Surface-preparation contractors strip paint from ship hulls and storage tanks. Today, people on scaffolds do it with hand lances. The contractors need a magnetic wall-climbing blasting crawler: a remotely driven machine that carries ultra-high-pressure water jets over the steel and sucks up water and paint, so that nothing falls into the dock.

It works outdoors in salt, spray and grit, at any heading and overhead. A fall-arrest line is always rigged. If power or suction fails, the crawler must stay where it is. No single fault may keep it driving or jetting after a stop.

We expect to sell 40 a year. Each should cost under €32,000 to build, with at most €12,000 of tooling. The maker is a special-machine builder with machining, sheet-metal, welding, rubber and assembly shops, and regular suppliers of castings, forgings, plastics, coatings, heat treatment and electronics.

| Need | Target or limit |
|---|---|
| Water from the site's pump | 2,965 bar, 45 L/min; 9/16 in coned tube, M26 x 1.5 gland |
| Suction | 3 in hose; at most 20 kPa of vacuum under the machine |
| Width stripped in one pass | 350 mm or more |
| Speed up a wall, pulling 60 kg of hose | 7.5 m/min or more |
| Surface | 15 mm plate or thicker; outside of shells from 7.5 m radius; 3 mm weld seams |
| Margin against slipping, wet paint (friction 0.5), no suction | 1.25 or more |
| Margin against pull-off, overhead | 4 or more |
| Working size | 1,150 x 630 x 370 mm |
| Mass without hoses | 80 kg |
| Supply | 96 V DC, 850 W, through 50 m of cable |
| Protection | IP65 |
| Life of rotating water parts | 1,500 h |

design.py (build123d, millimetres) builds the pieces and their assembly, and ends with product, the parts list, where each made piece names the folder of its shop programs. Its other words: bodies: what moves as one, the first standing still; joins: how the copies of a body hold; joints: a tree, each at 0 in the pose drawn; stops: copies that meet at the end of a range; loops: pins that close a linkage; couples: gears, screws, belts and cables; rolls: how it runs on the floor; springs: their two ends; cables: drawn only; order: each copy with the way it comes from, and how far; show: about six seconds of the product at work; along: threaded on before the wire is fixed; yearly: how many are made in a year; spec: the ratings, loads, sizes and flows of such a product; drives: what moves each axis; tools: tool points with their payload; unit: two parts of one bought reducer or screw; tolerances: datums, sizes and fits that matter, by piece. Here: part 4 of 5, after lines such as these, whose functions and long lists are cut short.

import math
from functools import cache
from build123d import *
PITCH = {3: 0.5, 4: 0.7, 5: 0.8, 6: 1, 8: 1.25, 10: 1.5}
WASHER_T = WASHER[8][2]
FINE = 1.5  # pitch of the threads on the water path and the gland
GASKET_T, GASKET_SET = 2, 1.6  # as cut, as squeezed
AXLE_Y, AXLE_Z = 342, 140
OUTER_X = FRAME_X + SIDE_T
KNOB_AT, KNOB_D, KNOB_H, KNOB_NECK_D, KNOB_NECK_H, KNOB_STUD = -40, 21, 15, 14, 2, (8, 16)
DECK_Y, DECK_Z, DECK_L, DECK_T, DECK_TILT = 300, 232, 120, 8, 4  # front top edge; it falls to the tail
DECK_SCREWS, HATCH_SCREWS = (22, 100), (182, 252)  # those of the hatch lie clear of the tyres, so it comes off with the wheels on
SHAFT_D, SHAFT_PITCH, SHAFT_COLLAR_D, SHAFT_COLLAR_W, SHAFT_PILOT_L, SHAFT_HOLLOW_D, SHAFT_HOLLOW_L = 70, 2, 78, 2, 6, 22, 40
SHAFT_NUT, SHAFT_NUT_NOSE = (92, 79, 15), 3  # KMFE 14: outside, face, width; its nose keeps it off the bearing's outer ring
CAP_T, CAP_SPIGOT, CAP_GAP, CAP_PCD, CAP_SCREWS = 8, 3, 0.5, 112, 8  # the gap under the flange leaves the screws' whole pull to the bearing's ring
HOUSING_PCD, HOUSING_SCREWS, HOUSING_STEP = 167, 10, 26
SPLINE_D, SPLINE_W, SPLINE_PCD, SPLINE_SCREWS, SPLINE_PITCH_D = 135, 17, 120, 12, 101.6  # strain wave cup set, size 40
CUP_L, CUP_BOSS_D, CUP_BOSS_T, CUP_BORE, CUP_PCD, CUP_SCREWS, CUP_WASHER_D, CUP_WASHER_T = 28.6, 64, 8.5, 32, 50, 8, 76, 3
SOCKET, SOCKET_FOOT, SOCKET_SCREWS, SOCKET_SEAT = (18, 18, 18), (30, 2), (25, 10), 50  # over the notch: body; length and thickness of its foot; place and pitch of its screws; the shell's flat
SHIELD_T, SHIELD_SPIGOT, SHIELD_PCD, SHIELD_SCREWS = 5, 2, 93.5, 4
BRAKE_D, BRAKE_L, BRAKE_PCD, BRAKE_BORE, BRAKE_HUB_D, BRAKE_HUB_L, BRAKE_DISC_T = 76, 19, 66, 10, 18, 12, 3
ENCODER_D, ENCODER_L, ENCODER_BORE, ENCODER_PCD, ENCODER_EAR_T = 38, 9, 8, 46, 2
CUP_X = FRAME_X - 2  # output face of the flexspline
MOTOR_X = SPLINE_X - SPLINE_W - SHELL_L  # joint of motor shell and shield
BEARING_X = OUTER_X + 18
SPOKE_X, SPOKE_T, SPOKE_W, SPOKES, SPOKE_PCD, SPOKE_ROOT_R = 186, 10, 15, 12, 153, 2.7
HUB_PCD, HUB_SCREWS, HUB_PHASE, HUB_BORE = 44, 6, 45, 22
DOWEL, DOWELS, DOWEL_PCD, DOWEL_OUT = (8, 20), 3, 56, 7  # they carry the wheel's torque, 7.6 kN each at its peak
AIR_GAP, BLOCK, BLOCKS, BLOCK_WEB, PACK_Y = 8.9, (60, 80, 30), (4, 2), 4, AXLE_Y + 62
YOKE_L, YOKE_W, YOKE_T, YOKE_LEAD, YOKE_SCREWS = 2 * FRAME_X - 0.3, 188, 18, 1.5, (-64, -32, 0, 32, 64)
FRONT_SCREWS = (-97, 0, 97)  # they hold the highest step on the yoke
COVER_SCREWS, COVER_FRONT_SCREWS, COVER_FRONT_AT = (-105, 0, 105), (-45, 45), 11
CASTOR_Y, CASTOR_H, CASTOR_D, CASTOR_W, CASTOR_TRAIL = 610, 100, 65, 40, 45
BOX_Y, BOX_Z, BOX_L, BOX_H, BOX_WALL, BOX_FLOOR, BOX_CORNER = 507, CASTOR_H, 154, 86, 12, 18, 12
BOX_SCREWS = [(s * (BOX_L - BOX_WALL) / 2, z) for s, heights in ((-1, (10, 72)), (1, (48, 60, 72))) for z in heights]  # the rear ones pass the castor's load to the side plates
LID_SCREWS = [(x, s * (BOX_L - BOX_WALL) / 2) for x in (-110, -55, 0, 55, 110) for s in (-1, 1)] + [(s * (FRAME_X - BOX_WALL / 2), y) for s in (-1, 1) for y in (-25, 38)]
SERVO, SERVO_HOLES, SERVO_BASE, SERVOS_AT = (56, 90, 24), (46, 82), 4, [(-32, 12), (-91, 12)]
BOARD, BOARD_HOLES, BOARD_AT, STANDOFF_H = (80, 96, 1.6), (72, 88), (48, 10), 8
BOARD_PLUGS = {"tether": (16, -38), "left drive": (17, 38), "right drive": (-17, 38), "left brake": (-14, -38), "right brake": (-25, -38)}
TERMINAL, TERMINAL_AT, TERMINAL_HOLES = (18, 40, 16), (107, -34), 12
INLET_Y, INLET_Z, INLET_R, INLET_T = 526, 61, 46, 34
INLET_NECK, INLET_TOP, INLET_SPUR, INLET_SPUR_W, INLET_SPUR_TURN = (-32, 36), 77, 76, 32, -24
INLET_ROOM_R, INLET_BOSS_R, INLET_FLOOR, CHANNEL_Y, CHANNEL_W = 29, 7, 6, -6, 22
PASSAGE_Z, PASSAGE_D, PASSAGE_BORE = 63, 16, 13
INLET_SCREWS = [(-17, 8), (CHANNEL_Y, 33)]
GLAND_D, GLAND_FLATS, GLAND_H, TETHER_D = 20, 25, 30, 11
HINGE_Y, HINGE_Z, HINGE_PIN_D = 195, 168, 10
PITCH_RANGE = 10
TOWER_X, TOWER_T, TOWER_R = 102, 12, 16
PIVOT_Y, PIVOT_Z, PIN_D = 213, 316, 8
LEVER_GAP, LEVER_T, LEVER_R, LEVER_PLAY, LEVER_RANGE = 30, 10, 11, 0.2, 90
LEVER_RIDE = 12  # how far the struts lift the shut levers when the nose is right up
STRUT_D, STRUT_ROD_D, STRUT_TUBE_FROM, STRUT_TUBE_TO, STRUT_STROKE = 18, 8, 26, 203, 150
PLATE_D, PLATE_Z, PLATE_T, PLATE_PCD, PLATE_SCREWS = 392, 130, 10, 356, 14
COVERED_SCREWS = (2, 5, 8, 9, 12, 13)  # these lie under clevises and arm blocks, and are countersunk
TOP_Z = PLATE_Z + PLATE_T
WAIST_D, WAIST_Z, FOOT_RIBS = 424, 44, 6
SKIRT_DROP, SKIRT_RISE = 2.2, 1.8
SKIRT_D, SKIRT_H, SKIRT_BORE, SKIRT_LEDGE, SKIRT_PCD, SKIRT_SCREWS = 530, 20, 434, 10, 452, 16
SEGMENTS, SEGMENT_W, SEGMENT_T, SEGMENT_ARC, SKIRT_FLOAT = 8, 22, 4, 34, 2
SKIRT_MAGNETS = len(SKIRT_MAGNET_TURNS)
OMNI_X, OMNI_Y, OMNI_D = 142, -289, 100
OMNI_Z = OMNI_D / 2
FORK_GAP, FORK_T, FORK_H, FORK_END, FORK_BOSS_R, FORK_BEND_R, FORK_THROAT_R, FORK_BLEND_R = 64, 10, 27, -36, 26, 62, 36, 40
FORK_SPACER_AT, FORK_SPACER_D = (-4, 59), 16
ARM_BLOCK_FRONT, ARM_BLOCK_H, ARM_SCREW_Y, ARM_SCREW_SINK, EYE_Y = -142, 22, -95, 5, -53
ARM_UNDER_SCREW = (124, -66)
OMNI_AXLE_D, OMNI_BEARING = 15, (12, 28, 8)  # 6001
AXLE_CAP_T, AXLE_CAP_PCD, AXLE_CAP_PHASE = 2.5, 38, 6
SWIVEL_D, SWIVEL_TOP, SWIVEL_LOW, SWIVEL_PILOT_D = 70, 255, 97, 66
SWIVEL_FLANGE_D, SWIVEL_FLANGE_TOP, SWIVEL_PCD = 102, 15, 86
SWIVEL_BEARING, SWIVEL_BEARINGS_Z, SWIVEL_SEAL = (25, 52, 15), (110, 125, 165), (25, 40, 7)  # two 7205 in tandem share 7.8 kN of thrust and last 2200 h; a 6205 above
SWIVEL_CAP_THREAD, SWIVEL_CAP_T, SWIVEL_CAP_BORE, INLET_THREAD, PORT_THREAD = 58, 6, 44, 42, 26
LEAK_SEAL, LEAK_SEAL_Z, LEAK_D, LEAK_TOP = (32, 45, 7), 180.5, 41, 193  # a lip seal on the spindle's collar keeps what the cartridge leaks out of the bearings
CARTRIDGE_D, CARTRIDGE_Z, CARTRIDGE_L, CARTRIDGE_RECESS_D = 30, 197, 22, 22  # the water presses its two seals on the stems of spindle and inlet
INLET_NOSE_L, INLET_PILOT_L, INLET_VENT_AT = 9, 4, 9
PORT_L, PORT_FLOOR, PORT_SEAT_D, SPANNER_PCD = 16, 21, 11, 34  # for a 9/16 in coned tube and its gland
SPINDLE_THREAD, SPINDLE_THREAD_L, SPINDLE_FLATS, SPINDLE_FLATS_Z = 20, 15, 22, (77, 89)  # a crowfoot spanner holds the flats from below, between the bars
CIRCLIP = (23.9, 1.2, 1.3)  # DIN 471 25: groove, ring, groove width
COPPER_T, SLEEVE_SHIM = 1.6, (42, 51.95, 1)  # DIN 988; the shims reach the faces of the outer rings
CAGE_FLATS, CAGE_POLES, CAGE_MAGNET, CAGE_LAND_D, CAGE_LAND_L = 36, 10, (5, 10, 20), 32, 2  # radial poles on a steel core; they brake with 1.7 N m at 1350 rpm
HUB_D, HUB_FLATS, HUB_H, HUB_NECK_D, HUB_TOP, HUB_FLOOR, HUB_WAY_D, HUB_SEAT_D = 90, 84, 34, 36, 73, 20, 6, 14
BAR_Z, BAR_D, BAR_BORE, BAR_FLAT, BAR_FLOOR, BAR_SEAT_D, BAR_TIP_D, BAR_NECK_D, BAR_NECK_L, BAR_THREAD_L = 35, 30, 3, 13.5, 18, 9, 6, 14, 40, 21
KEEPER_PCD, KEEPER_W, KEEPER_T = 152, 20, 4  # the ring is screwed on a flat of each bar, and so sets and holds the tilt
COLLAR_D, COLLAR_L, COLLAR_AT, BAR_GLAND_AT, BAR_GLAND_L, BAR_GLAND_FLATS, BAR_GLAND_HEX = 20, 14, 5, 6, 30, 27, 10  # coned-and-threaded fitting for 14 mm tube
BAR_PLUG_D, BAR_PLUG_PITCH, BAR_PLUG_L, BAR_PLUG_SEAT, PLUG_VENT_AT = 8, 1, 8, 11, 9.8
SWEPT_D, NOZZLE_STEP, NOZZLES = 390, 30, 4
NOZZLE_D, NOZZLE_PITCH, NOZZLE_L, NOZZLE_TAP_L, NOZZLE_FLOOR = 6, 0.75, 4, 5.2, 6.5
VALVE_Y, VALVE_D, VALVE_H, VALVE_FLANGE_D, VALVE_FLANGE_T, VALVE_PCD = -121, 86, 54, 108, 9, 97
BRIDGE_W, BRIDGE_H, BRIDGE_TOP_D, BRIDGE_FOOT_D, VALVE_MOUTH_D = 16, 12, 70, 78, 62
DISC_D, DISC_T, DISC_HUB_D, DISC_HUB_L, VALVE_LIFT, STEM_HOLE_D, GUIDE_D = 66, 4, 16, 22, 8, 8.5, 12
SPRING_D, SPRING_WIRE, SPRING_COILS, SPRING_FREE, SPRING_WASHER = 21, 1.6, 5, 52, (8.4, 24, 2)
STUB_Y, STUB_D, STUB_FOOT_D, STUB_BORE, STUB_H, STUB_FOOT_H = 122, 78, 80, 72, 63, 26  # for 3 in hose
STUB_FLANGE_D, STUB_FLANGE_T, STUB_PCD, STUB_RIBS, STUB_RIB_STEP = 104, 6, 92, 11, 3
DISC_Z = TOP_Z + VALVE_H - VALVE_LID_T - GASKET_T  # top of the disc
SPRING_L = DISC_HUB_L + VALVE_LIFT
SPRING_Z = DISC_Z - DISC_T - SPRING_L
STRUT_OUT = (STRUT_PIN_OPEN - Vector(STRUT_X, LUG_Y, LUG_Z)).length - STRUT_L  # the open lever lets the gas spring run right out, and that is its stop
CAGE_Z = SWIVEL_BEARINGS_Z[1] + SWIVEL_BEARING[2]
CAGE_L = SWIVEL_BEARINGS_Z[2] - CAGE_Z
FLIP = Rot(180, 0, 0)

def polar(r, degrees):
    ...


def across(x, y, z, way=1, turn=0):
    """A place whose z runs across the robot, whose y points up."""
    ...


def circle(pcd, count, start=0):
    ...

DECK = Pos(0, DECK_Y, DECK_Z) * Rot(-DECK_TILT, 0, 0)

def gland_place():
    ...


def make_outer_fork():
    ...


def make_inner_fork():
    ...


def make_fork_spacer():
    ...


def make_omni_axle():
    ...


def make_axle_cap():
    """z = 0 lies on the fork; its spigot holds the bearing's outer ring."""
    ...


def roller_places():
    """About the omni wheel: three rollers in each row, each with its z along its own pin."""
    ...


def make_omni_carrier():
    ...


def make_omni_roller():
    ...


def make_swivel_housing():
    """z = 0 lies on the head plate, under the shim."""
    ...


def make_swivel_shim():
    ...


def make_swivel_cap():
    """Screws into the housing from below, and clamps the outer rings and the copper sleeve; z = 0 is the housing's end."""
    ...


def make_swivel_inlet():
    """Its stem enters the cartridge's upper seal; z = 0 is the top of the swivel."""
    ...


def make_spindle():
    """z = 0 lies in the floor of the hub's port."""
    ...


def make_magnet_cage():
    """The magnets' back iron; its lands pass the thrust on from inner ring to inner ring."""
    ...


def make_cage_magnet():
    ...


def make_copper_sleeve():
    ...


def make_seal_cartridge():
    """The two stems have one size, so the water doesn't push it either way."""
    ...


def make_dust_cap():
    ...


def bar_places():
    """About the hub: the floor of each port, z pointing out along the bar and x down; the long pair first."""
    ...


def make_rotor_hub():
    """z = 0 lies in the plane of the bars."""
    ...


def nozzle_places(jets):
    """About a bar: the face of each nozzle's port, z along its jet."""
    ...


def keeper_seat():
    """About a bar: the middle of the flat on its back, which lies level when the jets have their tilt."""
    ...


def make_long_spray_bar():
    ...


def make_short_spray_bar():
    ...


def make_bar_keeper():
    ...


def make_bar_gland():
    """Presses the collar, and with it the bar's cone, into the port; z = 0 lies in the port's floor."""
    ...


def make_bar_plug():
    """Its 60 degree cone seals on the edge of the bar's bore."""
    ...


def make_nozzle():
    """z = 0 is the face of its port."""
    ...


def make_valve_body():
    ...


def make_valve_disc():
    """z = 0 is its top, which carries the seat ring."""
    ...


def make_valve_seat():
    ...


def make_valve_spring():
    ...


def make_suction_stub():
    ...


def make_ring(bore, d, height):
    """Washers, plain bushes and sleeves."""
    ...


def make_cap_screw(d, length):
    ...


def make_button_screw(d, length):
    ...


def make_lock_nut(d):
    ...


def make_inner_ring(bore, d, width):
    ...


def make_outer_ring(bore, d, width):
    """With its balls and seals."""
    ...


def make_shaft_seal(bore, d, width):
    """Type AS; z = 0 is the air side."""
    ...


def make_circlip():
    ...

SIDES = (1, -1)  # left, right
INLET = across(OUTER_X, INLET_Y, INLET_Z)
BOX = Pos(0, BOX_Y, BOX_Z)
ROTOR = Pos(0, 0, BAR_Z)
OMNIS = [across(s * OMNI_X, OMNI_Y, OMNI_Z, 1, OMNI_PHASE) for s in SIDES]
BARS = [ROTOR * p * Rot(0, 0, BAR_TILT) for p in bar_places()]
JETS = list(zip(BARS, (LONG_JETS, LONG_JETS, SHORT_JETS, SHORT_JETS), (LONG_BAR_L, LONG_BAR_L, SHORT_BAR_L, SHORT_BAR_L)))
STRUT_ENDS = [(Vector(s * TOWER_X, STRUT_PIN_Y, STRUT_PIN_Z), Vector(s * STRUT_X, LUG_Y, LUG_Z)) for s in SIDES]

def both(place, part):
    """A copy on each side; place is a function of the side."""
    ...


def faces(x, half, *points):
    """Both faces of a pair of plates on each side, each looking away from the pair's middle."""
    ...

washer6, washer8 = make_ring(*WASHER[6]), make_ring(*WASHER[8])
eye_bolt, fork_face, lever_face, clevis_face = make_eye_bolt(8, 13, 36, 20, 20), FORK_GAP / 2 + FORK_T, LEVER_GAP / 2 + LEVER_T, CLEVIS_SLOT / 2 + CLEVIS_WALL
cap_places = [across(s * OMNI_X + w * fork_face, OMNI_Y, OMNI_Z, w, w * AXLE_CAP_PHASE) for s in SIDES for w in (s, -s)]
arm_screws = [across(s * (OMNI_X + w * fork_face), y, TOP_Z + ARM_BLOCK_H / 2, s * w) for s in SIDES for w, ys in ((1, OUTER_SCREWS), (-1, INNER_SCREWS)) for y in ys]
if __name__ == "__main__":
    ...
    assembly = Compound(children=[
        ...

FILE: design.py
        *both(lambda s: Pos(s * OMNI_X, ARM_SCREW_Y, TOP_Z + ARM_BLOCK_H - ARM_SCREW_SINK), make_cap_screw(8, 25)),  # Block screw
        *both(lambda s: Pos(s * ARM_UNDER_SCREW[0], ARM_UNDER_SCREW[1], PLATE_Z) * FLIP, make_cap_screw(8, 25)),  # Block under screw
        *both(lambda s: Pos(s * OMNI_X, EYE_Y, TOP_Z + ARM_BLOCK_H) * Rot(0, 0, 10 + 10 * s), eye_bolt),  # Head eye
        *both(lambda s: across(s * (OMNI_X + (FORK_GAP + FORK_T) / 2), OMNI_Y, OMNI_Z), make_outer_fork()),  # Outer fork
        *both(lambda s: across(s * (OMNI_X - (FORK_GAP + FORK_T) / 2), OMNI_Y, OMNI_Z), make_inner_fork()),  # Inner fork
        *[p * washer6 for p in arm_screws],  # Fork washer
        *[p * Pos(0, 0, WASHER_T) * make_cap_screw(6, 25) for p in arm_screws],  # Fork screw
        *both(lambda s: across(s * OMNI_X, OMNI_Y + FORK_SPACER_AT[0], OMNI_Z + FORK_SPACER_AT[1]), make_fork_spacer()),  # Fork spacer
        *[p * make_button_screw(6, 20) for p in faces(OMNI_X, fork_face, (OMNI_Y + FORK_SPACER_AT[0], OMNI_Z + FORK_SPACER_AT[1]))],  # Fork spacer screw
        *[p * make_axle_cap() for p in cap_places],  # Axle cap
        *[p * Pos(0, 0, AXLE_CAP_T) * q * make_button_screw(4, 10) for p in cap_places for q in circle(AXLE_CAP_PCD, 4)],  # Axle cap screw
        *[p * make_inner_ring(*OMNI_BEARING) for p in faces(OMNI_X, FORK_GAP / 2, (OMNI_Y, OMNI_Z))],  # Omni bearing inner
        *[p * make_outer_ring(*OMNI_BEARING) for p in faces(OMNI_X, FORK_GAP / 2, (OMNI_Y, OMNI_Z))],  # Omni bearing outer

        *[p * make_omni_axle() for p in OMNIS],  # Omni axle
        *[p * make_omni_carrier() for p in OMNIS],  # Omni wheel
        *[p * q * make_omni_roller() for p in OMNIS for q in roller_places()],  # Omni roller
        Pos(0, 0, TOP_Z) * make_swivel_shim(),  # Swivel shim-1
        Pos(0, 0, TOP_Z) * make_swivel_housing(),  # Swivel housing-1
        Pos(0, 0, LEAK_SEAL_Z) * make_shaft_seal(*LEAK_SEAL),  # Leak seal-1
        *[Pos(0, 0, TOP_Z + SWIVEL_FLANGE_TOP) * p * make_cap_screw(6, 25) for p in circle(SWIVEL_PCD, 4)],  # Swivel screw
        Pos(0, 0, SWIVEL_LOW) * make_swivel_cap(),  # Swivel cap-1
        Pos(0, 0, SWIVEL_LOW - SWIVEL_CAP_T) * make_shaft_seal(*SWIVEL_SEAL),  # Swivel seal-1
        Pos(0, 0, SWIVEL_TOP) * make_swivel_inlet(),  # Swivel inlet-1
        Pos(0, 0, SWIVEL_TOP) * make_dust_cap(),  # Dust cap-1
        Pos(0, 0, CARTRIDGE_Z) * make_seal_cartridge(),  # Seal cartridge-1
        *[Pos(0, 0, z) * make_inner_ring(*SWIVEL_BEARING) for z in SWIVEL_BEARINGS_Z[:2]],  # Thrust bearing inner
        *[Pos(0, 0, z) * make_outer_ring(*SWIVEL_BEARING) for z in SWIVEL_BEARINGS_Z[:2]],  # Thrust bearing outer
        Pos(0, 0, SWIVEL_BEARINGS_Z[2]) * make_inner_ring(*SWIVEL_BEARING),  # Swivel bearing inner-1
        Pos(0, 0, SWIVEL_BEARINGS_Z[2]) * make_outer_ring(*SWIVEL_BEARING),  # Swivel bearing outer-1
        Pos(0, 0, CAGE_Z + SLEEVE_SHIM[2]) * make_copper_sleeve(),  # Copper sleeve-1
        *[Pos(0, 0, z) * make_ring(*SLEEVE_SHIM) for z in (CAGE_Z, CAGE_Z + CAGE_L - SLEEVE_SHIM[2])],  # Sleeve shim
        Pos(0, 0, CAGE_Z) * make_magnet_cage(),  # Magnet cage-1
        *[Pos(0, 0, CAGE_Z + CAGE_L / 2) * p * make_cage_magnet() for p in circle(CAGE_FLATS + CAGE_MAGNET[0], CAGE_POLES, 180 / CAGE_POLES)],  # Cage magnet
        Pos(0, 0, SWIVEL_BEARINGS_Z[0] - CIRCLIP[1]) * make_circlip(),  # Spindle circlip-1
        Pos(0, 0, HUB_TOP - HUB_FLOOR) * make_spindle(),  # Spindle-1
        ROTOR * make_rotor_hub(),  # Rotor hub-1
        *[p * make_long_spray_bar() for p in BARS[:2]],  # Long spray bar
        *[p * make_short_spray_bar() for p in BARS[2:]],  # Short spray bar
        *[p * make_bar_gland() for p in BARS],  # Bar gland
        *[p * Pos(0, 0, COLLAR_AT) * make_ring(BAR_NECK_D, COLLAR_D, COLLAR_L) for p in BARS],  # Bar collar
        *[p * Pos(0, 0, end) * make_bar_plug() for p, _, end in JETS],  # Bar plug
        *[p * q * make_nozzle() for p, jets, _ in JETS for q in nozzle_places(jets)],  # Nozzle
        ROTOR * Pos(0, 0, BAR_FLAT) * make_bar_keeper(),  # Bar keeper-1
        *[p * keeper_seat() * Pos(0, 0, KEEPER_T) * make_cap_screw(4, 8) for p in BARS],  # Keeper screw
        Pos(0, VALVE_Y, TOP_Z) * make_valve_body(),  # Valve body-1
        *[Pos(0, VALVE_Y, TOP_Z + VALVE_FLANGE_T) * p * make_button_screw(4, 16) for p in circle(VALVE_PCD, 4)],  # Valve screw
        Pos(0, VALVE_Y, TOP_Z + VALVE_H + BRIDGE_H) * make_cap_screw(8, 70),  # Valve stem-1
        Pos(0, VALVE_Y, SPRING_Z) * make_ring(SPRING_WASHER[0], GUIDE_D, SPRING_L + DISC_T + GASKET_T),  # Valve guide-1
        Pos(0, VALVE_Y, DISC_Z) * make_valve_disc(),  # Valve disc-1
        Pos(0, VALVE_Y, DISC_Z) * make_valve_seat(),  # Valve seat-1
        Pos(0, VALVE_Y, SPRING_Z) * make_valve_spring(),  # Valve spring-1
        Pos(0, VALVE_Y, SPRING_Z) * FLIP * make_ring(*SPRING_WASHER),  # Spring washer-1
        Pos(0, VALVE_Y, SPRING_Z - SPRING_WASHER[2]) * FLIP * make_lock_nut(8),  # Valve nut-1
        Pos(0, STUB_Y, TOP_Z) * make_suction_stub(),  # Suction stub-1
        *[Pos(0, STUB_Y, TOP_Z + STUB_FLANGE_T) * p * make_cap_screw(5, 16) for p in circle(STUB_PCD, 4, 45)],  # Stub screw
    ])


# ================================================================ product
LEFT, RIGHT, FRONT, TAIL, ABOVE, BELOW = (1, 0, 0), (-1, 0, 0), (0, -1, 0), (0, 1, 0), (0, 0, 1), (0, 0, -1)
HANDS = {1: "left", -1: "right"}
BLACK, STEEL, BRIGHT, BLUE = "#161616 anodised", "stainless steel", "aluminium", "#0d5a9c plastic"
ALLOY, V2A = "aluminium 6061-T6", "stainless steel 304"
HARD_STAINLESS = "stainless steel 17-4PH"  # the water path, aged to H900: it yields at 1170 MPa or more
STRAIN_WAVE = "strain wave gear, cup type, size 40, ratio 160, 294 N m, keyed wave generator with Oldham coupling"
TORQUE_MOTOR = "frameless torque motor 85 x 23, bore 51, 96 V, 2.4 N m, Hall sensors"
SPRING_BRAKE = "spring-applied brake 76 x 19, 48 V 11 W, 2 N m"
KIT_ENCODER = "optical kit encoder, bore 8, 1024 lines, 5 V"
SWIVEL_CASTOR = "compact heavy-duty swivel castor 65 x 40, cast nylon, 650 kg, plate 100 x 85, holes 80 x 60"
GAS_SPRING = "stainless gas spring 8/18, stroke 150, 350 N, with rod ends"  # 85 N m on the head, so off steel the robot's weight keeps the tyres down
OMNI_WHEEL = "double omni wheel 100, six polyurethane rollers, 120 kg"
LOCK_PIN = "wire lock pin 8 x 34, zinc-plated"


def all_of(name, count=1, first=1):
    return [f"{name}-{k}" for k in range(first, first + count)]


def of(side, name, count=1):
    """The copies on one side."""
    return all_of(name, count, 1 if side > 0 else count + 1)


def one(side, name):
    return of(side, name)[0]


def thread(male, d, start, end, pitch=None, x=0, y=0):
    return {"male": male, "d": d, "pitch": pitch or PITCH[d], "from": [x, y, start], "to": [x, y, end]}


def made(material, finish, *names):
    return {name: {"folder": name.lower().replace(" ", "_"), "material": material, "finish": finish} for name in names}


def bought(name, material, finish, grams, **more):
    return {"bought": name, "material": material, "finish": finish, "grams": grams, **more}


def standard(name, *names, finish=STEEL):
    return {piece: {"bought": name, "finish": finish} for piece in names}


def bearing(name, size, grams, material="bearing steel 100Cr6", inner=0.35):
    return {f"{name} {ring}": bought(size, material, "steel", share * grams) for ring, share in (("inner", inner), ("outer", 1 - inner))}


PIECES = {
    **made(V2A, STEEL, "Side plate", "Top tube", "Tube plug", "Cross rod", "Wheel shaft", "Cup washer", "Tether angle", "Clamp ring", "Shroud", "Waist ring", "Bellows hoop",
           "Guard band", "Guard foot", "Clamp segment", "Omni axle", "Axle cap", "Suction stub", "Swivel cap", "Bar keeper"),
    **made(ALLOY, STEEL, "Drum", "Duct", "Cross sleeve", "Gear housing", "Box", "Box lid"),
    **made(ALLOY, "#9a928a anodised", "Hose post"),
    **made(ALLOY, "#3c362f anodised", "Magnet grid"),
    **made(ALLOY, BRIGHT, "Tower spacer", "Foot spacer", "Fork spacer", "Motor shell", "Tail post", "Valve disc"),
    **made(ALLOY, BLACK, "Tower", "Deck", "Hatch", "Bearing cap", "Spoke plate", "Rim", "Tyre ring", "Inlet housing", "Inlet lid", "Lever cheek", "Grip", "Head plate", "Clevis", "Left arm block",
           "Right arm block", "Outer fork", "Inner fork", "Valve body", "Swivel housing", "Swivel shim"),
    **made("steel C45", "blackened steel", "Motor shield", "Rotor shaft"),
    **made(V2A, "blackened steel", "Magnet cover"),
    **made("mild steel S235", "black paint", "Yoke"),
    **made("mild steel S235", "zinc steel", "Magnet cage"),
    **made(HARD_STAINLESS, STEEL, "Swivel inlet", "Spindle", "Rotor hub", "Long spray bar", "Short spray bar"),
    **made("copper", "copper", "Copper sleeve"),
    **made("acetal (POM)", "black plastic", "Pin spacer"),
    **made("rubber NBR", "#0d5a9c rubber", "Bellows", "Tyre"),
    **made("rubber NBR", "black rubber", "Lip", "Box gasket", "Inlet gasket", "Valve seat"),
    **made("HDPE", BLUE, "Skirt ring"),
    **made("phenolic laminate", "#d8cfb0 plastic", "Lip backing"),
    **made(V2A, STEEL, "Valve spring"),
    **made("FR4", "green plastic", "Controller board"),
    **standard("ISO4762 M3x6", "Encoder screw", "Board screw", "Socket screw"),
    **standard("ISO4762 M3x10", "Terminal screw"),
    **standard("ISO4762 M4x8", "Earth screw", "Keeper screw"),
    **standard("ISO4762 M4x10", "Servo screw"),
    **standard("ISO4762 M4x12", "Cap screw", "Shield screw", "Lid screw"),
    **standard("ISO4762 M4x16", "Deck screw", "Hatch screw"),
    **standard("ISO4762 M4x25", "Brake screw", "Grid screw"),
    **standard("ISO4762 M5x10", "Generator screw"),
    **standard("ISO4762 M5x12", "Tyre screw", "Angle screw"),
    **standard("ISO4762 M5x16", "Inlet neck screw", "Stub screw"),
    **standard("ISO4762 M6x12", "Inlet screw", "Step screw"),
    **standard("ISO4762 M6x16", "Box screw", "Housing screw"),
    **standard("ISO4762 M6x20", "Spoke screw"),
    **standard("ISO4762 M6x25", "Fork screw", "Swivel screw"),
    **standard("ISO4762 M6x35", "Spline screw"),
    **standard("ISO4762 M6x95", "Tail screw"),
    **standard("ISO4762 M8x16", "Clevis screw", "Castor screw"),
    **standard("ISO4762 M8x20", "Frame screw", "Yoke screw", "Inlet lid screw"),
    **standard("ISO4762 M8x25", "Hub screw", "Block screw", "Block under screw"),
    **standard("ISO4762 M8x45", "Tower screw"),
    **standard("ISO4762 M8x70", "Valve stem"),
    **standard("ISO4762 M10x25", "Cup screw", finish="blackened steel"),
    **standard("ISO7380 M4x8", "Cover screw"),
    **standard("ISO7380 M4x10", "Axle cap screw"),
    **standard("ISO7380 M4x16", "Valve screw"),
    **standard("ISO7380 M5x20", "Bellows screw"),
    **standard("ISO7380 M5x60", "Grip screw"),
    **standard("ISO7380 M6x20", "Fork spacer screw"),
    **standard("ISO10642 M4x20", "Skirt screw"),
    **standard("ISO10642 M5x20", "Bellows sunk screw"),
    **standard("ISO7089 M6", "Spoke washer", "Lever washer", "Fork washer"),
    **standard("ISO7089 M8", "Frame washer", "Hub washer", "Hinge washer", "Yoke washer"),
    **standard("ISO7040 M5", "Tether nut", "Grip nut"),
    **standard("ISO7040 M6", "Lever nut"),
    **standard("ISO7040 M8", "Hinge nut", "Valve nut"),
    **standard("ORING 27x2", "Duct O-ring", finish="black rubber"),
    **standard("ORING 150x2", "Drum O-ring", finish="black rubber"),
    **standard("ISO2338 8x20", "Hub dowel"),
    **bearing("Wheel bearing", "crossed roller bearing 70 x 100 x 13, split outer ring, 27.7 kN", 350, inner=0.43),
    **bearing("Rotor bearing", "deep groove ball bearing 6003-2RS, 17 x 35 x 10", 40),
    **bearing("Omni bearing", "stainless deep groove ball bearing 6001-2RS, 12 x 28 x 8", 22, "stainless steel 440C"),
    **bearing("Swivel bearing", "stainless deep groove ball bearing 6205-2RS, 25 x 52 x 15", 130, "stainless steel 440C"),
    **bearing("Thrust bearing", "angular contact ball bearing 7205-2RS, 25 x 52 x 15, matched for tandem", 130),
    "Shaft nut": bought("lock nut KMFE 14, M70 x 2, with integral locking screw", "steel C45", "steel", 280, threads=[thread(False, SHAFT_D, 0, SHAFT_NUT[2], SHAFT_PITCH)]),
    "Sleeve shim": bought("shim ring DIN 988 42 x 52 x 1", "spring steel", "steel", 5.8),
    "Cage magnet": bought("neodymium block magnet 20 x 10 x 5, N45SH, 150 C", "neodymium", "nickel", 7.5),
    "Drive socket": bought("keyed hybrid socket with latching plug, 3 poles 20 A and 14 poles 2 A", "PBT-GF30", "black plastic", 14),
    "Wheel seal": bought("shaft seal DIN 3760 AS 75 x 90 x 8, NBR", "rubber NBR", "black rubber", 24),
    "Swivel seal": bought("shaft seal DIN 3760 AS 25 x 40 x 7, NBR", "rubber NBR", "black rubber", 7),
    "Leak seal": bought("shaft seal DIN 3760 AS 32 x 45 x 7, NBR, stainless spring", "rubber NBR", "black rubber", 8),
    "Circular spline": bought(STRAIN_WAVE, "ductile iron", "steel", 850),
    "Flexspline": bought(STRAIN_WAVE, "alloy steel 42CrMo4", "steel", 340),
    "Wave generator": bought(STRAIN_WAVE, "bearing steel 100Cr6", "steel", 510),
    "Motor stator": bought(TORQUE_MOTOR, "electrical steel and copper", "copper", 464),
    "Motor rotor": bought(TORQUE_MOTOR, "steel and neodymium", "nickel", 191),
    "Brake": bought(SPRING_BRAKE, "steel", "blackened steel", 480, threads=[thread(False, 3, -BRAKE_L, 6 - BRAKE_L, y=s * ENCODER_PCD / 2) for s in SIDES]),
    "Brake disc": bought(SPRING_BRAKE, "steel with friction lining", "steel", 45),
    "Encoder": bought(KIT_ENCODER, "PBT-GF30", "black plastic", 14),
    "Encoder hub": bought(KIT_ENCODER, "aluminium", BRIGHT, 4),
    "Generator key": bought("parallel key DIN 6885 A 5 x 5 x 16", "steel C45", "steel", 3),
    "Brake key": bought("parallel key DIN 6885 A 3 x 3 x 10", "steel C45", "steel", 0.7),
    "Generator washer": bought("mudguard washer 5.3 x 20 x 1.5, A2", V2A, STEEL, 3.4),
    "Spring washer": bought("large washer ISO 7093 M8, A2", V2A, STEEL, 6.3),
    "Valve guide": bought("spacer sleeve 8.4 x 12 x 36, A2", V2A, STEEL, 16),
    "Hinge shim": bought("small washer ISO 7092 10.5 x 18 x 1.6, A2", V2A, STEEL, 2.1),
    "Hinge bush": bought("flanged plain bush 10 x 12 x 7, flange 18, plastic", "filled pa6 with solid lubricant", "dark grey plastic", 0.56),
    "Lever bush": bought("plain bush 8 x 10 x 12, plastic", "filled pa6 with solid lubricant", "dark grey plastic", 0.5),
    "Hinge pin": bought("shoulder screw ISO 7379 10 x 40, M8, A2", V2A, STEEL, 39, threads=[thread(True, 8, -53, -40)]),
    "Lever pin": bought("shoulder screw ISO 7379 8 x 50, M6, A2", V2A, STEEL, 27, threads=[thread(True, 6, -61, -50)]),
    "Head eye": bought("eye bolt DIN580 M8, 140 kg, stainless A2", V2A, "zinc steel", 47, threads=[thread(True, 8, -13, 0)]),
    "Tail eye": bought("long-shank eye bolt M8 x 20, 140 kg, stainless A2", V2A, "zinc steel", 50, threads=[thread(True, 8, -20, 0)]),
    "Tether eye": bought("eye screw M5 x 10, stainless A2", V2A, STEEL, 8, threads=[thread(True, 5, -10, 0)]),
    "Hose knob": bought("polished mushroom knob 21, stud M8 x 16, stainless A2", V2A, "chrome", 36, threads=[thread(True, KNOB_STUD[0], -KNOB_STUD[1], 0)]),
    "Hose rest": bought("rubber buffer 40 x 18, stud M8 x 8", "rubber NR", "black rubber", 42, threads=[thread(True, 8, -DECK_T, 0)]),
    "Magnet block": bought("neodymium block magnet 80 x 60 x 30, N52, nickel-plated and epoxy-coated", "neodymium", "black paint", 1080),
    "Skirt magnet": bought("neodymium block magnet 50 x 20 x 15, N52, nickel-plated and epoxy-coated", "neodymium", "black paint", 112),
    "Skid": bought("alumina wear disc 20 x 3", "alumina", "white plastic", 3.5),
    "Tail magnet": bought("neodymium pot magnet 60 x 15 with counterbore, 950 N", "steel and neodymium", "nickel", 290),
    "Castor plate": bought(SWIVEL_CASTOR, "mild steel S235", "zinc steel", 520),
    "Castor fork": bought(SWIVEL_CASTOR, "mild steel S235", "zinc steel", 560),
    "Castor wheel": bought(SWIVEL_CASTOR, "PA6", "dark grey plastic", 220),
    "Servo drive": bought("brushless servo drive 20 to 130 V, 10 A, 20 A peak, with safe torque off, ready contact and encoder output", "aluminium", "dark grey paint", 160),
    "Standoff": bought("hexagon standoff M3 x 8, male-female, brass", "brass C360", "nickel", 1.7, threads=[thread(True, 3, -6, 0), thread(False, 3, STANDOFF_H - 6, STANDOFF_H)]),
    "Terminal": bought("terminal block, 3 poles, 4 mm2, 32 A", "PA6", "grey plastic", 22),
    "Earth lug": bought("serrated ring terminal M4 for 4 mm2, bent 90 degrees, tinned", "copper", "nickel", 2),
    "Wire sleeve": bought("nylon sleeve 13 x 16 x 24", "PA6", "white plastic", 1.8),
    "Blanking plug": bought("blanking plug 16, nylon", "PA6", "black plastic", 1.3),
    "Gland": bought("cable gland M20 x 1.5 with long dome nut, for 11 mm cable, IP68", "PA6", "black plastic", 11, threads=[thread(True, GLAND_D, -8, 0, FINE)]),
    "Strut tube": bought(GAS_SPRING, "stainless steel 316", STEEL, 170),
    "Strut rod": bought(GAS_SPRING, "stainless steel 316", STEEL, 115),
    "Strut ball": bought(GAS_SPRING, "stainless steel 316", STEEL, 10),
    "Quick pin": bought(LOCK_PIN, "steel C45", "zinc steel", 22),
    "Pin bail": bought(LOCK_PIN, "spring steel", "zinc steel", 4, flexible=True),
    "Omni wheel": bought(OMNI_WHEEL, "aluminium A380", BRIGHT, 330),
    "Omni roller": bought(OMNI_WHEEL, "polyurethane on a steel sleeve", "#b3a55c plastic", 35),
    "Seal cartridge": bought("rotary seal cartridge 6 x 30 x 22, 3800 bar, with a PE seal and a guide bush at each end", "bronze", "brass", 105),
    "Dust cap": bought("protective plug 26, LDPE", "LDPE", "#f2d411 plastic", 10),
    "Spindle circlip": bought("shaft circlip DIN 471 25 x 1.2, groove 23.9 x 1.3, stainless", "stainless spring steel 301", STEEL, 1.9, flexible=True),
    "Nozzle": bought("sapphire nozzle 0.33, M6 x 0.75 with sealing cone, 3800 bar", "stainless steel 17-4 PH", STEEL, 2.6, threads=[thread(True, NOZZLE_D, -NOZZLE_L, 0, NOZZLE_PITCH)]),
    "Bar gland": bought("high-pressure gland M26 x 1.5 for 14 mm tube, 4000 bar", "stainless steel 316", STEEL, 75,
                        threads=[thread(True, PORT_THREAD, BAR_GLAND_AT, BAR_GLAND_AT + BAR_GLAND_L - BAR_GLAND_HEX, FINE)]),
    "Bar collar": bought("high-pressure collar M14 x 1.5 left-hand, 4000 bar", "stainless steel 316", STEEL, 19, threads=[thread(False, BAR_NECK_D, 0, COLLAR_L, FINE)]),
    "Bar plug": bought("coned high-pressure plug M8 x 1, 4000 bar", "stainless steel 316", STEEL, 3, threads=[thread(True, BAR_PLUG_D, -BAR_PLUG_L, 0, BAR_PLUG_PITCH)]),
}
for name, threads in {
    "Wheel shaft": [thread(True, SHAFT_D, 2, BEARING_X - 3 - CUP_X, SHAFT_PITCH)],
    "Swivel housing": [thread(False, SWIVEL_CAP_THREAD, SWIVEL_LOW - TOP_Z, SWIVEL_BEARINGS_Z[0] - 4 - TOP_Z, FINE),
                       thread(False, INLET_THREAD, CARTRIDGE_Z + CARTRIDGE_L + INLET_PILOT_L + 4 - TOP_Z, SWIVEL_TOP - TOP_Z, FINE)],
    "Swivel cap": [thread(True, SWIVEL_CAP_THREAD, 2.5, SWIVEL_BEARINGS_Z[0] - SWIVEL_LOW - 3, FINE)],
    "Swivel inlet": [thread(True, INLET_THREAD, CARTRIDGE_Z + CARTRIDGE_L + INLET_NOSE_L - SWIVEL_TOP, 0, FINE), thread(False, PORT_THREAD, -PORT_L, 0, FINE)],
    "Spindle": [thread(True, SPINDLE_THREAD, 4, 4 + SPINDLE_THREAD_L, FINE)],
    **{f"{length} spray bar": [thread(True, BAR_NECK_D, 2.5, BAR_THREAD_L, FINE)] for length in ("Long", "Short")},  # cut left-hand
    "Rotor hub": [thread(False, SPINDLE_THREAD, HUB_TOP - HUB_FLOOR - BAR_Z + 3, HUB_TOP - BAR_Z, FINE),
                  *[{"male": False, "d": PORT_THREAD, "pitch": FINE, "from": list((p * Pos(0, 0, 2 * FINE)).position), "to": list((p * Pos(0, 0, HUB_FLATS / 2 - BAR_FLOOR)).position)}
                    for p in bar_places()]],
}.items():
    PIECES[name]["threads"] = threads

# ---------------------------------------------------------------- what moves as one
ROLLERS = [(s, k, place * roller) for s, place in zip(SIDES, OMNIS) for k, roller in enumerate(roller_places())]


def side_bodies(s):
    def gather(**counts):
        return [copy for name, count in counts.items() for copy in of(s, name.replace("_", " "), count)]

    hand = HANDS[s]
    return {
        f"{hand} wheel": gather(Wheel_shaft=1, Wheel_bearing_inner=1, Shaft_nut=1, Flexspline=1, Cup_washer=1, Cup_screw=CUP_SCREWS, Spoke_plate=1, Rim=1, Tyre=1, Tyre_ring=1, Tyre_screw=SPOKES, Spoke_washer=SPOKES,
                                Spoke_screw=SPOKES, Hub_dowel=DOWELS, Hub_washer=HUB_SCREWS, Hub_screw=HUB_SCREWS),
        f"{hand} motor": gather(Rotor_shaft=1, Motor_rotor=1, Rotor_bearing_inner=2, Generator_key=1, Brake_key=1, Wave_generator=1, Generator_washer=1, Generator_screw=1, Brake_disc=1, Encoder_hub=1),
        f"{hand} lever": gather(Lever_cheek=2, Grip=1, Grip_screw=1, Grip_nut=1, Pin_spacer=4, Lever_pin=2, Lever_washer=2, Lever_nut=2) + of(s, "Strut ball", 2)[:1],
        f"{hand} strut tube": gather(Strut_tube=1),
        f"{hand} strut rod": gather(Strut_rod=1),
        f"{hand} omni wheel": gather(Omni_axle=1, Omni_wheel=1, Omni_bearing_inner=2),
        **{f"{hand} roller {k + 1}": [copy] for k, copy in enumerate(of(s, "Omni roller", 6))},
    }


HEAD = {"Head plate": 1, "Clevis": 2, "Clevis screw": 4, "Hinge pin": 2, "Hinge shim": 2, "Hinge washer": 2, "Hinge nut": 2, "Bellows": 1, "Clamp ring": 1, "Shroud": 1, "Bellows screw": PLATE_SCREWS - len(COVERED_SCREWS),
        "Bellows sunk screw": len(COVERED_SCREWS),
        "Waist ring": 1, "Guard band": 1, "Guard foot": 1, "Bellows hoop": 1, "Left arm block": 1, "Right arm block": 1, "Block screw": 2, "Block under screw": 2, "Head eye": 2,
        "Outer fork": 2, "Inner fork": 2, "Fork washer": 8, "Fork screw": 8, "Fork spacer": 2, "Fork spacer screw": 4, "Axle cap": 4, "Axle cap screw": 16, "Omni bearing outer": 4, "Quick pin": 2, "Pin bail": 2,
        "Swivel shim": 1, "Swivel housing": 1, "Leak seal": 1, "Swivel screw": 4, "Swivel cap": 1, "Swivel seal": 1, "Swivel inlet": 1, "Dust cap": 1, "Seal cartridge": 1, "Thrust bearing outer": 2, "Swivel bearing outer": 1, "Copper sleeve": 1,
        "Sleeve shim": 2, "Valve body": 1, "Valve screw": 4, "Valve stem": 1, "Valve guide": 1, "Valve spring": 1, "Spring washer": 1, "Valve nut": 1, "Suction stub": 1, "Stub screw": 4}
JET_ROTOR = {"Spindle": 1, "Thrust bearing inner": 2, "Swivel bearing inner": 1, "Magnet cage": 1, "Cage magnet": CAGE_POLES, "Spindle circlip": 1, "Rotor hub": 1,
             "Long spray bar": 2, "Short spray bar": 2, "Bar gland": 4, "Bar collar": 4, "Bar plug": 4, "Nozzle": 4 * NOZZLES, "Bar keeper": 1, "Keeper screw": 4}
BODIES = {
    "frame": all_of("Side plate", 2),
    "head": [copy for name, count in HEAD.items() for copy in all_of(name, count)] + [of(s, "Strut ball", 2)[1] for s in SIDES],
    "jet rotor": [copy for name, count in JET_ROTOR.items() for copy in all_of(name, count)],
    "skirt": ["Skirt ring-1", "Lip backing-1", "Lip-1", *all_of("Clamp segment", SEGMENTS), *all_of("Skirt screw", SKIRT_SCREWS), *all_of("Skirt magnet", SKIRT_MAGNETS),
              *all_of("Skid", SKIRT_MAGNETS)],
    "valve": ["Valve disc-1", "Valve seat-1"],
    "castor fork": ["Castor fork-1"],
    "castor wheel": ["Castor wheel-1"],
    **side_bodies(1), **side_bodies(-1),
}


def hinge(name, on, at, axis, **more):
    return {"name": name, "type": "hinge", "on": on, "moves": name, "at": list(at), "axis": list(axis), **more}


def side_joints(s, rear, front):
    hand, along, level = HANDS[s], (rear - front).normalized(), {"head": 0, f"{HANDS[-s]} lever": 0}
    return [
        hinge(f"{hand} wheel", "frame", (s * SPOKE_X, AXLE_Y, AXLE_Z), LEFT),
        hinge(f"{hand} motor", "frame", (s * MOTOR_X, AXLE_Y, AXLE_Z), LEFT),
        hinge(f"{hand} lever", "frame", (s * TOWER_X, PIVOT_Y, PIVOT_Z), RIGHT, range=[0, LEVER_RANGE], holds_by="hand", after=level),  # the gas spring holds it shut past centre, and open
        {"name": f"{hand} strut eye", "type": "ball", "on": "head", "moves": f"{hand} strut rod", "at": list(front), "axis": list(LEFT)},
        {"name": f"{hand} strut", "type": "slide", "on": f"{hand} strut rod", "moves": f"{hand} strut tube", "at": list(rear - along * STRUT_TUBE_TO), "axis": list(along),
         "range": [STRUT_OUT - STRUT_STROKE, STRUT_OUT], "holds_by": "load", "after": level},  # its gas pushes it out with 350 N
        hinge(f"{hand} omni wheel", "head", (s * OMNI_X, OMNI_Y, OMNI_Z), LEFT),
        *[hinge(f"{hand} roller {k + 1}", f"{hand} omni wheel", place.position, place.z_axis.direction) for side, k, place in ROLLERS if side == s],
    ]


JOINTS = [
    hinge("head", "frame", (0, HINGE_Y, HINGE_Z), LEFT, range=[-PITCH_RANGE, PITCH_RANGE], holds_by="load", after={f"{hand} lever": LEVER_RIDE for hand in HANDS.values()}),
    # the gas springs press the head on its omni wheels; the skirt floats on the bellows, 2 sideways, 3 down at the front and 18 at the rear, and of this one hinge is given
    hinge("skirt", "head", (0, -WAIST_D / 2, WAIST_Z), LEFT, range=[-SKIRT_DROP, SKIRT_RISE], flexes="Bellows-1"),
    hinge("jet rotor", "head", (0, 0, SWIVEL_BEARINGS_Z[0]), ABOVE),
    {"name": "valve", "type": "slide", "on": "head", "moves": "valve", "at": [0, VALVE_Y, DISC_Z], "axis": list(BELOW), "range": [0, VALVE_LIFT]},
    hinge("castor fork", "frame", (0, CASTOR_Y, CASTOR_H), ABOVE),
    hinge("castor wheel", "castor fork", (0, CASTOR_Y + CASTOR_TRAIL, CASTOR_D / 2), LEFT),
    *[joint for s, ends in zip(SIDES, STRUT_ENDS) for joint in side_joints(s, *ends)],
]


def joined(how, copies, *to):
    """Each of the copies to one piece, or to its own."""
    return [[copy, to[k % len(to)], how] for k, copy in enumerate(copies)]


def side_joins(s):
    shaft, rotor = one(s, "Wheel shaft"), one(s, "Rotor shaft")
    return [
        *joined("weld", of(s, "Tube plug", 2), *all_of("Top tube", 2)),
        *joined("press", of(s, "Hinge bush", 2) + of(s, "Lever bush"), one(s, "Tower")),
        *joined("press", of(s, "Wheel bearing inner") + of(s, "Hub dowel", DOWELS), shaft),
        *joined("glue", of(s, "Bearing cap"), one(s, "Gear housing")),  # elastic sealant fills the gap under its flange, and the screws hold it
        *joined("press", of(s, "Wheel seal"), one(s, "Bearing cap")),
        *joined("press", of(s, "Rotor bearing inner", 2) + of(s, "Generator key") + of(s, "Brake key"), rotor),
        *joined("glue", of(s, "Rotor bearing outer", 2) + of(s, "Encoder hub"), one(s, "Motor shield"), one(s, "Motor shell"), rotor),
        *joined("glue", of(s, "Motor stator") + of(s, "Motor rotor"), one(s, "Motor shell"), rotor),
        *joined("overmould", of(s, "Tyre"), one(s, "Rim")),
        *joined("press", of(s, "Omni bearing inner", 2) + of(s, "Omni wheel"), one(s, "Omni axle")),
        *joined("linked", of(s, "Pin bail") + of(s, "Inner fork"), one(s, "Quick pin")),  # the pin slides through lug and eye, and its bail snaps shut behind them
        *joined("glue", of(s, "Omni bearing outer", 2), one(s, "Outer fork"), one(s, "Inner fork")),
    ]


JOINS = [  # every screw without a lock nut is set with medium threadlocker, which also seals the tapped holes that go through
    *side_joins(1), *side_joins(-1),
    *joined("weld", ["Duct-1", "Shroud-1", "Waist ring-1", "Guard band-1", "Guard foot-1"], "Drum-1", "Clamp ring-1", "Shroud-1", "Waist ring-1", "Guard band-1"),
    *joined("glue", ["Wire sleeve-1", "Wire sleeve-1", "Inlet housing-1", "Blanking plug-1"], "Box-1", "Inlet housing-1", *all_of("Side plate", 2)),  # bedded in sealant
    *joined("press", [*all_of("Thrust bearing inner", 2), "Swivel bearing inner-1"], "Spindle-1"),
    *joined("press", ["Copper sleeve-1"], "Swivel housing-1"),  # it goes in with the spindle, pushed by the outer rings, with the housing at 100 C
    *joined("press", ["Swivel seal-1", "Leak seal-1", "Dust cap-1"], "Swivel cap-1", "Swivel housing-1", "Swivel inlet-1"),  # the dust cap is pulled out for the hose
    *joined("glue", all_of("Cage magnet", CAGE_POLES) + ["Spindle-1"], "Magnet cage-1"),  # north and south outwards in turn
    *joined("glue", all_of("Magnet block", BLOCKS[0] * BLOCKS[1]), "Yoke-1"),
    *joined("glue", all_of("Skid", SKIRT_MAGNETS), "Lip backing-1"),
    *joined("glue", ["Lip-1", "Valve seat-1", "Bellows hoop-1"], "Lip backing-1", "Valve disc-1", "Bellows-1"),
]


# ---------------------------------------------------------------- order of assembly
def put(way, travel, *lots):
    """One step for each lot; a lot is a copy or a list of copies."""
    return [{"put": [lot] if isinstance(lot, str) else lot, "from": list(way), "travel": travel} for lot in lots]


def led(copy, *moves):
    return [{"put": [copy], "path": [list(move) for move in moves]}]


def group(name, first, *steps):
    return [{"group": name, "steps": [{"put": [first] if isinstance(first, str) else first}, *sum(steps, [])]}]


def race(s, name, k):
    """Both rings of one of a side's two bearings."""
    return [of(s, f"{name} {ring}", 2)[k] for ring in ("inner", "outer")]

def drive_steps(s):
    hand, out, inward, top = HANDS[s], (s, 0, 0), (-s, 0, 0), (0, 0, s)
    return [
        *group(f"{hand} rotor", one(s, "Rotor shaft"), put(out, 70, one(s, "Motor rotor"))),
        *group(f"{hand} motor", one(s, "Motor shell"),
               put(inward, 110, one(s, "Motor stator"), race(s, "Rotor bearing", 1), f"@{hand} rotor", race(s, "Rotor bearing", 0), one(s, "Motor shield"), of(s, "Shield screw", SHIELD_SCREWS)),
               put(top, 60, one(s, "Brake key")),
               put(inward, 50, of(s, "Brake") + of(s, "Brake disc"), of(s, "Brake screw", 3), of(s, "Encoder") + of(s, "Encoder hub"), of(s, "Encoder screw", 2)),
               led(one(s, "Generator key"), (0, 0, 6 * s), (40 * s, 0, 0)),
               put(out, 40, one(s, "Wave generator"), one(s, "Generator washer"), one(s, "Generator screw"))),
        *group(f"{hand} cap", one(s, "Bearing cap"), put(out, 20, one(s, "Wheel seal"))),
        *group(f"{hand} shaft", one(s, "Wheel shaft"), put(inward, 60, of(s, "Wheel bearing inner") + of(s, "Wheel bearing outer"), one(s, "Shaft nut")), put(out, 30, of(s, "Hub dowel", DOWELS))),
        *group(f"{hand} drive", one(s, "Gear housing"),
               put(out, 90, f"@{hand} shaft", f"@{hand} cap", of(s, "Cap screw", CAP_SCREWS)),
               put(inward, 140, one(s, "Flexspline"), one(s, "Cup washer"), of(s, "Cup screw", CUP_SCREWS), one(s, "Circular spline"), f"@{hand} motor", of(s, "Spline screw", SPLINE_SCREWS)),
               put(TAIL, 30, one(s, "Drive socket"), of(s, "Socket screw", 2)), put(inward, 130, one(s, "Drum O-ring"))),
        *group(f"{hand} tower", one(s, "Tower"), put(out, 20, of(s, "Hinge bush", 2)[0], one(s, "Lever bush")), put(inward, 20, of(s, "Hinge bush", 2)[1])),
    ]


def plate_steps(s):
    """What is screwed on from outside a side plate."""
    return put((s, 0, 0), 60, of(s, "Box screw", len(BOX_SCREWS)), of(s, "Deck screw", len(DECK_SCREWS)), of(s, "Frame washer", 3),
               of(s, "Frame screw", 2) + of(s, "Tower screw"), one(s, "Tail eye"))


def wheel_steps(s):
    hand, out = HANDS[s], (s, 0, 0)
    return [
        *group(f"{hand} wheel", one(s, "Rim"), put(out, 70, one(s, "Tyre"), one(s, "Spoke plate"), one(s, "Tyre ring"), of(s, "Tyre screw", SPOKES), of(s, "Spoke washer", SPOKES), of(s, "Spoke screw", SPOKES))),
        *put(out, 80, f"@{hand} wheel", of(s, "Hub washer", HUB_SCREWS), of(s, "Hub screw", HUB_SCREWS)),
    ]


def arm_steps(s):
    hand, out, inward = HANDS[s], (s, 0, 0), (-s, 0, 0)

    def fork_steps(way, k, plate):
        return put(way, 50, one(s, plate), of(s, "Fork washer", 4)[2 * k:2 * k + 2], of(s, "Fork screw", 4)[2 * k:2 * k + 2])

    def cap_steps(way, k):
        return put(way, 30, of(s, "Axle cap", 2)[k], of(s, "Axle cap screw", 8)[4 * k:4 * k + 4])

    return [
        *group(f"{hand} omni wheel", one(s, "Omni axle"), put(out, 90, of(s, "Omni wheel") + of(s, "Omni roller", 6), race(s, "Omni bearing", 0)), put(inward, 30, race(s, "Omni bearing", 1))),
        *group(f"{hand} arm", f"{hand.capitalize()} arm block-1", fork_steps(inward, 1, "Inner fork"), cap_steps(inward, 1), put(out, 90, f"@{hand} omni wheel", one(s, "Fork spacer")),
               put(inward, 30, of(s, "Fork spacer screw", 2)[1]), fork_steps(out, 0, "Outer fork"), put(out, 30, of(s, "Fork spacer screw", 2)[0]), cap_steps(out, 0)),
    ]


def lever_steps(s):
    out, inward = (s, 0, 0), (-s, 0, 0)
    cheeks, spacers, pins, washers, nuts = [of(s, *lot) for lot in (("Lever cheek", 2), ("Pin spacer", 4), ("Lever pin", 2), ("Lever washer", 2), ("Lever nut", 2))]
    return [
        *put(out, 80, one(s, "Hinge shim"), one(s, "Hinge pin")), *put(inward, 30, one(s, "Hinge washer"), one(s, "Hinge nut")),
        *group(f"{HANDS[s]} lever", cheeks[1], put(inward, 70, pins[1]),
               put(out, 60, spacers[3], one(s, "Grip"), of(s, "Strut tube") + of(s, "Strut rod") + of(s, "Strut ball", 2), spacers[2], cheeks[0], washers[1], nuts[1]),
               put(LEFT, 70, one(s, "Grip screw")), put(RIGHT, 20, one(s, "Grip nut"))),
        *put(ABOVE, 120, f"@{HANDS[s]} lever", spacers[:2]), *put(inward, 70, pins[0]), *put(out, 20, washers[0], nuts[0]),
        *put(RIGHT, 45, of(s, "Quick pin") + of(s, "Pin bail")),
    ]


def bar_steps(k, place):
    along, bar = place.z_axis.direction, (all_of("Long spray bar", 2) + all_of("Short spray bar", 2))[k]
    return group(f"bar {k + 1}", bar, put(-along, 50, f"Bar gland-{k + 1}", f"Bar collar-{k + 1}"), put(along, 20, f"Bar plug-{k + 1}"))


FRAME_STEPS = [
    {"put": ["Side plate-2"]},
    *drive_steps(-1), *drive_steps(1),
    *group("drum", "Drum-1", put(TAIL, 40, "Duct-1", "Duct O-ring-1")),
    *group("box", "Box-1", put(ABOVE, 110, all_of("Servo drive", 2), all_of("Servo screw", 8), all_of("Standoff", 4), "Controller board-1", all_of("Board screw", 4), "Terminal-1", all_of("Terminal screw", 2),
                               "Earth lug-1", "Earth screw-1")),
    *[step for k, name in enumerate(("front tube", "rear tube")) for step in group(name, f"Top tube-{k + 1}", put(LEFT, 30, f"Tube plug-{k + 1}"), put(RIGHT, 30, f"Tube plug-{k + 3}"))],
    *group("deck", "Deck-1", put(DECK.z_axis.direction, 20, all_of("Hose rest", 2))),
    *group("hose post", "Hose post-1", put(ABOVE, 40, "Hose knob-1")),
    *put(LEFT, 300, "@drum"), *put(TAIL, 200, "@box"),
    *put(LEFT, 300, "@deck", "@front tube", "@rear tube", "Cross rod-1", ["Tower spacer-2", "Foot spacer-2"], "@right tower"), *plate_steps(-1),
    *put(LEFT, 300, "Cross sleeve-2", "@hose post", "Cross sleeve-1", "@left tower", ["Tower spacer-1", "Foot spacer-1"], "Side plate-1"), *plate_steps(1),
    # the drives' cables are led from the open ends of the drum into the open box; each drive is plugged in, and slides home as its loop coils up
    *[step for s in SIDES for step in put((s, 0, 0), 150, f"@{HANDS[s]} drive", of(s, "Housing screw", HOUSING_SCREWS))],
    *put(RIGHT, 20, "Blanking plug-1"),
    *put(LEFT, 70, "Inlet housing-1", all_of("Inlet screw", len(INLET_SCREWS)), "Wire sleeve-1"), *put((INLET * gland_place()).z_axis.direction, 20, "Gland-1"),
    # the tether is drawn in and wired, and only then are inlet and box shut
    *put(LEFT, 70, "Inlet gasket-1", "Inlet lid-1", ["Inlet lid screw-1", "Inlet neck screw-1"]),
    *led("Box gasket-1", (0, 0, 4), (0, 200, 0)), *led("Box lid-1", (0, 0, 4), (0, 200, 0)), *put(ABOVE, 20, all_of("Lid screw", len(LID_SCREWS))),
    *put(DECK.y_axis.direction, 200, "Hatch-1"), *[step for s in SIDES for step in put((s, 0, 0), 30, of(s, "Hatch screw", len(HATCH_SCREWS)))],
    *group("strain relief", "Tether angle-1", put(TAIL, 20, "Tether eye-1"), put(FRONT, 20, "Tether nut-1")), *put(TAIL, 70, "@strain relief"), *put(ABOVE, 30, all_of("Angle screw", 2)),
    *put(BELOW, 120, ["Castor plate-1", "Castor fork-1", "Castor wheel-1"], all_of("Castor screw", 4), all_of("Tail post", 2), all_of("Tail magnet", 2), all_of("Tail screw", 2)),
    *group("magnet pack", "Yoke-1", put(BELOW, 20, "Magnet grid-1"), put(FRONT, 20, all_of("Step screw", len(FRONT_SCREWS))), put(ABOVE, 40, all_of("Grid screw", 4)),
           put(BELOW, 60, *all_of("Magnet block", BLOCKS[0] * BLOCKS[1]), "Magnet cover-1"),
           put(FRONT, 20, all_of("Cover screw", len(COVER_FRONT_SCREWS))), put(TAIL, 20, all_of("Cover screw", len(COVER_SCREWS), len(COVER_FRONT_SCREWS) + 1))),
    *put(BELOW, 80, "@magnet pack"), *[step for s in SIDES for step in put((s, 0, 0), 30, of(s, "Yoke washer", len(YOKE_SCREWS)), of(s, "Yoke screw", len(YOKE_SCREWS)))],
    *wheel_steps(1), *wheel_steps(-1),
]
HEAD_STEPS = [
    *group("cage", "Magnet cage-1", put(ABOVE, 30, all_of("Cage magnet", CAGE_POLES))),
    *group("spindle", "Spindle-1", put(BELOW, 140, ["Swivel bearing inner-1", "Swivel bearing outer-1"], "Sleeve shim-2", "@cage", "Copper sleeve-1", "Sleeve shim-1",
                                       *[[f"Thrust bearing inner-{k}", f"Thrust bearing outer-{k}"] for k in (2, 1)], "Spindle circlip-1")),
    *group("swivel cap", "Swivel cap-1", put(BELOW, 20, "Swivel seal-1")),
    *group("swivel", "Swivel housing-1", put(BELOW, 120, "Leak seal-1", "@spindle", "@swivel cap"), put(ABOVE, 70, "Seal cartridge-1", "Swivel inlet-1", "Dust cap-1")),
    *group("valve disc", "Valve disc-1", put(ABOVE, 20, "Valve seat-1")),
    *group("relief valve", "Valve body-1", put(ABOVE, 80, "Valve stem-1"), put(BELOW, 70, "Valve guide-1", "@valve disc", "Valve spring-1", "Spring washer-1", "Valve nut-1")),
    *group("shroud", "Clamp ring-1", put(BELOW, 20, "Shroud-1", "Waist ring-1", "Guard band-1", "Guard foot-1")),
    *group("skirt", "Bellows-1", put(BELOW, 140, "Bellows hoop-1"),  # the rubber is bent and worked over the hoop
           *[led(f"Clamp segment-{k + 1}", (*polar(-45, k * 360 / SEGMENTS), 0), (0, 0, -40)) for k in range(SEGMENTS)],
           put(BELOW, 40, "Skirt ring-1", all_of("Skirt magnet", SKIRT_MAGNETS), "Lip backing-1", all_of("Skirt screw", SKIRT_SCREWS), all_of("Skid", SKIRT_MAGNETS), "Lip-1"), put(BELOW, 140, "@shroud")),
    *[step for k, place in enumerate(BARS) for step in bar_steps(k, place)],
    *group("jet rotor", "Rotor hub-1", *[put(place.z_axis.direction, 40, f"@bar {k + 1}") for k, place in enumerate(BARS)],
           put(ABOVE, 40, "Bar keeper-1", all_of("Keeper screw", 4)),  # the glands are tightened after it
           *[put((place * port).z_axis.direction, 20, f"Nozzle-{k * NOZZLES + n + 1}") for k, (place, jets, _) in enumerate(JETS) for n, port in enumerate(nozzle_places(jets))]),
    *arm_steps(1), *arm_steps(-1),
    *group("head", "Head plate-1", put(BELOW, 30, "@skirt"),
           put(ABOVE, 130, *[all_of(name, HEAD[name]) for name in ("Bellows screw", "Bellows sunk screw")], "Swivel shim-1", "@swivel", all_of("Swivel screw", 4), "@relief valve", all_of("Valve screw", 4),
               "Suction stub-1", all_of("Stub screw", 4), all_of("Clevis", 2), all_of("Clevis screw", 4), "@left arm", "@right arm", all_of("Block screw", 2), all_of("Head eye", 2)),
           put(BELOW, 150, all_of("Block under screw", 2), "@jet rotor")),
    *put(FRONT, 200, "@head"),
]

# ---------------------------------------------------------------- cables
# Supply, all through the one tether from the ground cabinet, which has the main switch, the slow 25 A fuse, the brake chopper for descents and the stop button:
#   96 V, 11 A rated and 30 A peak (83 V are left after 50 m), red and black 4 mm2 -> terminal (32 A) -> the two servo drives (10 A, 20 A peak) -> each motor (5.3 A, 13.5 A peak) by its grey cable, 3 x 0.75 mm2.
#   48 V, 0.6 A, from a supply of its own, by a pair in the violet control cable -> 1 A fuse on the controller board -> a MOSFET for each brake (0.23 A) by its brown cable, and the 24 V and 5 V regulators.
#   5 V, 0.1 A, from each servo drive -> its encoder and Hall sensors, by the blue cable.
#   Two stop channels, each 24 V, 60 mA, with its own test pulses from the board -> down the control cable -> its own contact of the stop button -> a safe-torque-off input of each drive. No core carries a steady 24 V.
#   The first channel goes on through the ready contacts of both drives. Each channel holds one of two MOSFETs that lie in series in the brakes' return, and one input of the cabinet's safety relay, which works two dump valves, each by its own contact, and refuses the next start if either has stuck.
#   So either channel alone sets both brakes and dumps the water. The board reads both back, and switches both off if a short hides a test pulse.
#   Each drive echoes its encoder to the board, which reports real travel; the cabinet also dumps the water when travel stops or the vacuum fails.
#   RS485 in the control cable -> the board's microcontroller -> step and direction to each drive, by the white cable. Green-yellow goes from the terminal to its own screw in the box's floor.
def cable(d, finish, *corners):
    """Straight runs with bends of three diameters' radius and a little more."""
    points = [Vector(c) for c in corners]
    ways = [(b - a).normalized() for a, b in zip(points, points[1:])]
    through = [(points[0], ways[0])]
    for corner, before, after in zip(points[1:], ways, ways[1:]):
        run = 3.1 * d * math.tan(math.radians(before.get_angle(after)) / 2)
        through += [(corner - before * run, before), (corner + after * run, after)]
    return {"d": d, "finish": finish, "through": [["frame", list(p), list(way)] for p, way in [*through, (points[-1], ways[-1])]]}


def on_spur(r, aside=0, up=0):
    return (INLET * Rot(0, 0, INLET_SPUR_TURN) * Pos(r, aside, INLET_T / 2 + up)).position


def hop(start, end, z):
    """Up from one plug, across under the lid and down into the other."""
    start, end = Vector(start), Vector(end)
    return [start, (start.X, start.Y, z), (end.X, end.Y, z), end]


def terminal_pole(column, pole):
    return (BOX * Pos(TERMINAL_AT[0] + 5 * column, TERMINAL_AT[1] + pole * TERMINAL_HOLES, BOX_FLOOR + TERMINAL[2] - 3)).position


def servo_plug(s, column, row, aside=0):
    x, y = SERVOS_AT[s < 0]
    return (BOX * Pos(x + 18 * column + aside, y + 22 * row, BOX_FLOOR + SERVO[2] + 6)).position


def board_plug(name):
    return (BOX * Pos(*BOARD_AT) * Pos(*BOARD_PLUGS[name], BOX_FLOOR + STANDOFF_H + BOARD[2] + 7)).position


def core(d, finish, aside, up, end, z):
    """From the tether's sheath through the inlet's chamber and the sleeve into the box."""
    x, y, passage = OUTER_X + INLET_T / 2 + 2 + up, INLET_Y + CHANNEL_Y + aside, INLET_Z + PASSAGE_Z + up
    return cable(d, finish, on_spur(SHEATH_END, aside, up), on_spur(19, aside, up), (x, y, INLET_Z + 30), (x, y, passage), *hop((TERMINAL_AT[0] - up, y, passage), end, z))


def service_loop(s, r, aside, up):
    """From the drive's socket once round the motor to the duct; it pays out when the drive is drawn."""
    start, corners = MOTOR_X + SOCKET[2] / 2, [polar(r / math.cos(math.pi / 8), 22.5 + 45 * k) for k in range(8)]
    way = [(start, r, SOCKET[1] / 2), *[(start + (aside - start) * k / 7, y, z) for k, (y, z) in enumerate(corners)], (aside, r, up)]
    return [(s * x, AXLE_Y + y, AXLE_Z + z) for x, y, z in way]


def drive_cables(s):
    """From brake and encoder to the drive's socket, and from there through the duct into the box."""
    hand, wall, back = HANDS[s], BOX_Y - BOX_L / 2 + BOX_WALL, MOTOR_X - SHIELD_T - BRAKE_L
    leads = (("brown plastic", back + 8, BRAKE_D / 2 - 0.5, SOCKET_SEAT + 5, 4), ("blue plastic", back - ENCODER_L / 2, ENCODER_D / 2 + 4, SOCKET_SEAT + 5, 0))
    return [
        *[cable(3, colour, (s * x, AXLE_Y + start, AXLE_Z + up), (s * x, AXLE_Y + r, AXLE_Z + up), (s * MOTOR_X, AXLE_Y + r, AXLE_Z + up)) for colour, x, start, r, up in leads],
        cable(5, "grey plastic", *service_loop(s, 60, 5.5, 0), *hop((5.5 * s, wall + 17, AXLE_Z), servo_plug(s, 1, -1), 176)),
        cable(3, "brown plastic", *service_loop(s, 55, 2, 6), *hop((2 * s, wall + 10, AXLE_Z + 6), board_plug(f"{hand} brake"), 168 + 2 * s)),
        cable(4, "blue plastic", *service_loop(s, 65, 2.2, -6), *hop((2.2 * s, wall + 25, AXLE_Z - 6), servo_plug(s, 0, -1), 164 + 2 * s)),
        cable(4, "white plastic", *hop(board_plug(f"{hand} drive"), servo_plug(s, 0, 1), 167 - 3 * s)),
        *[cable(3.2, colour, *hop(terminal_pole(-1, pole), servo_plug(s, 1, 1, 6 * pole - 3), 178 - 4 * s - 4 * pole)) for pole, colour in ((1, "red plastic"), (0, "black plastic"))],
    ]
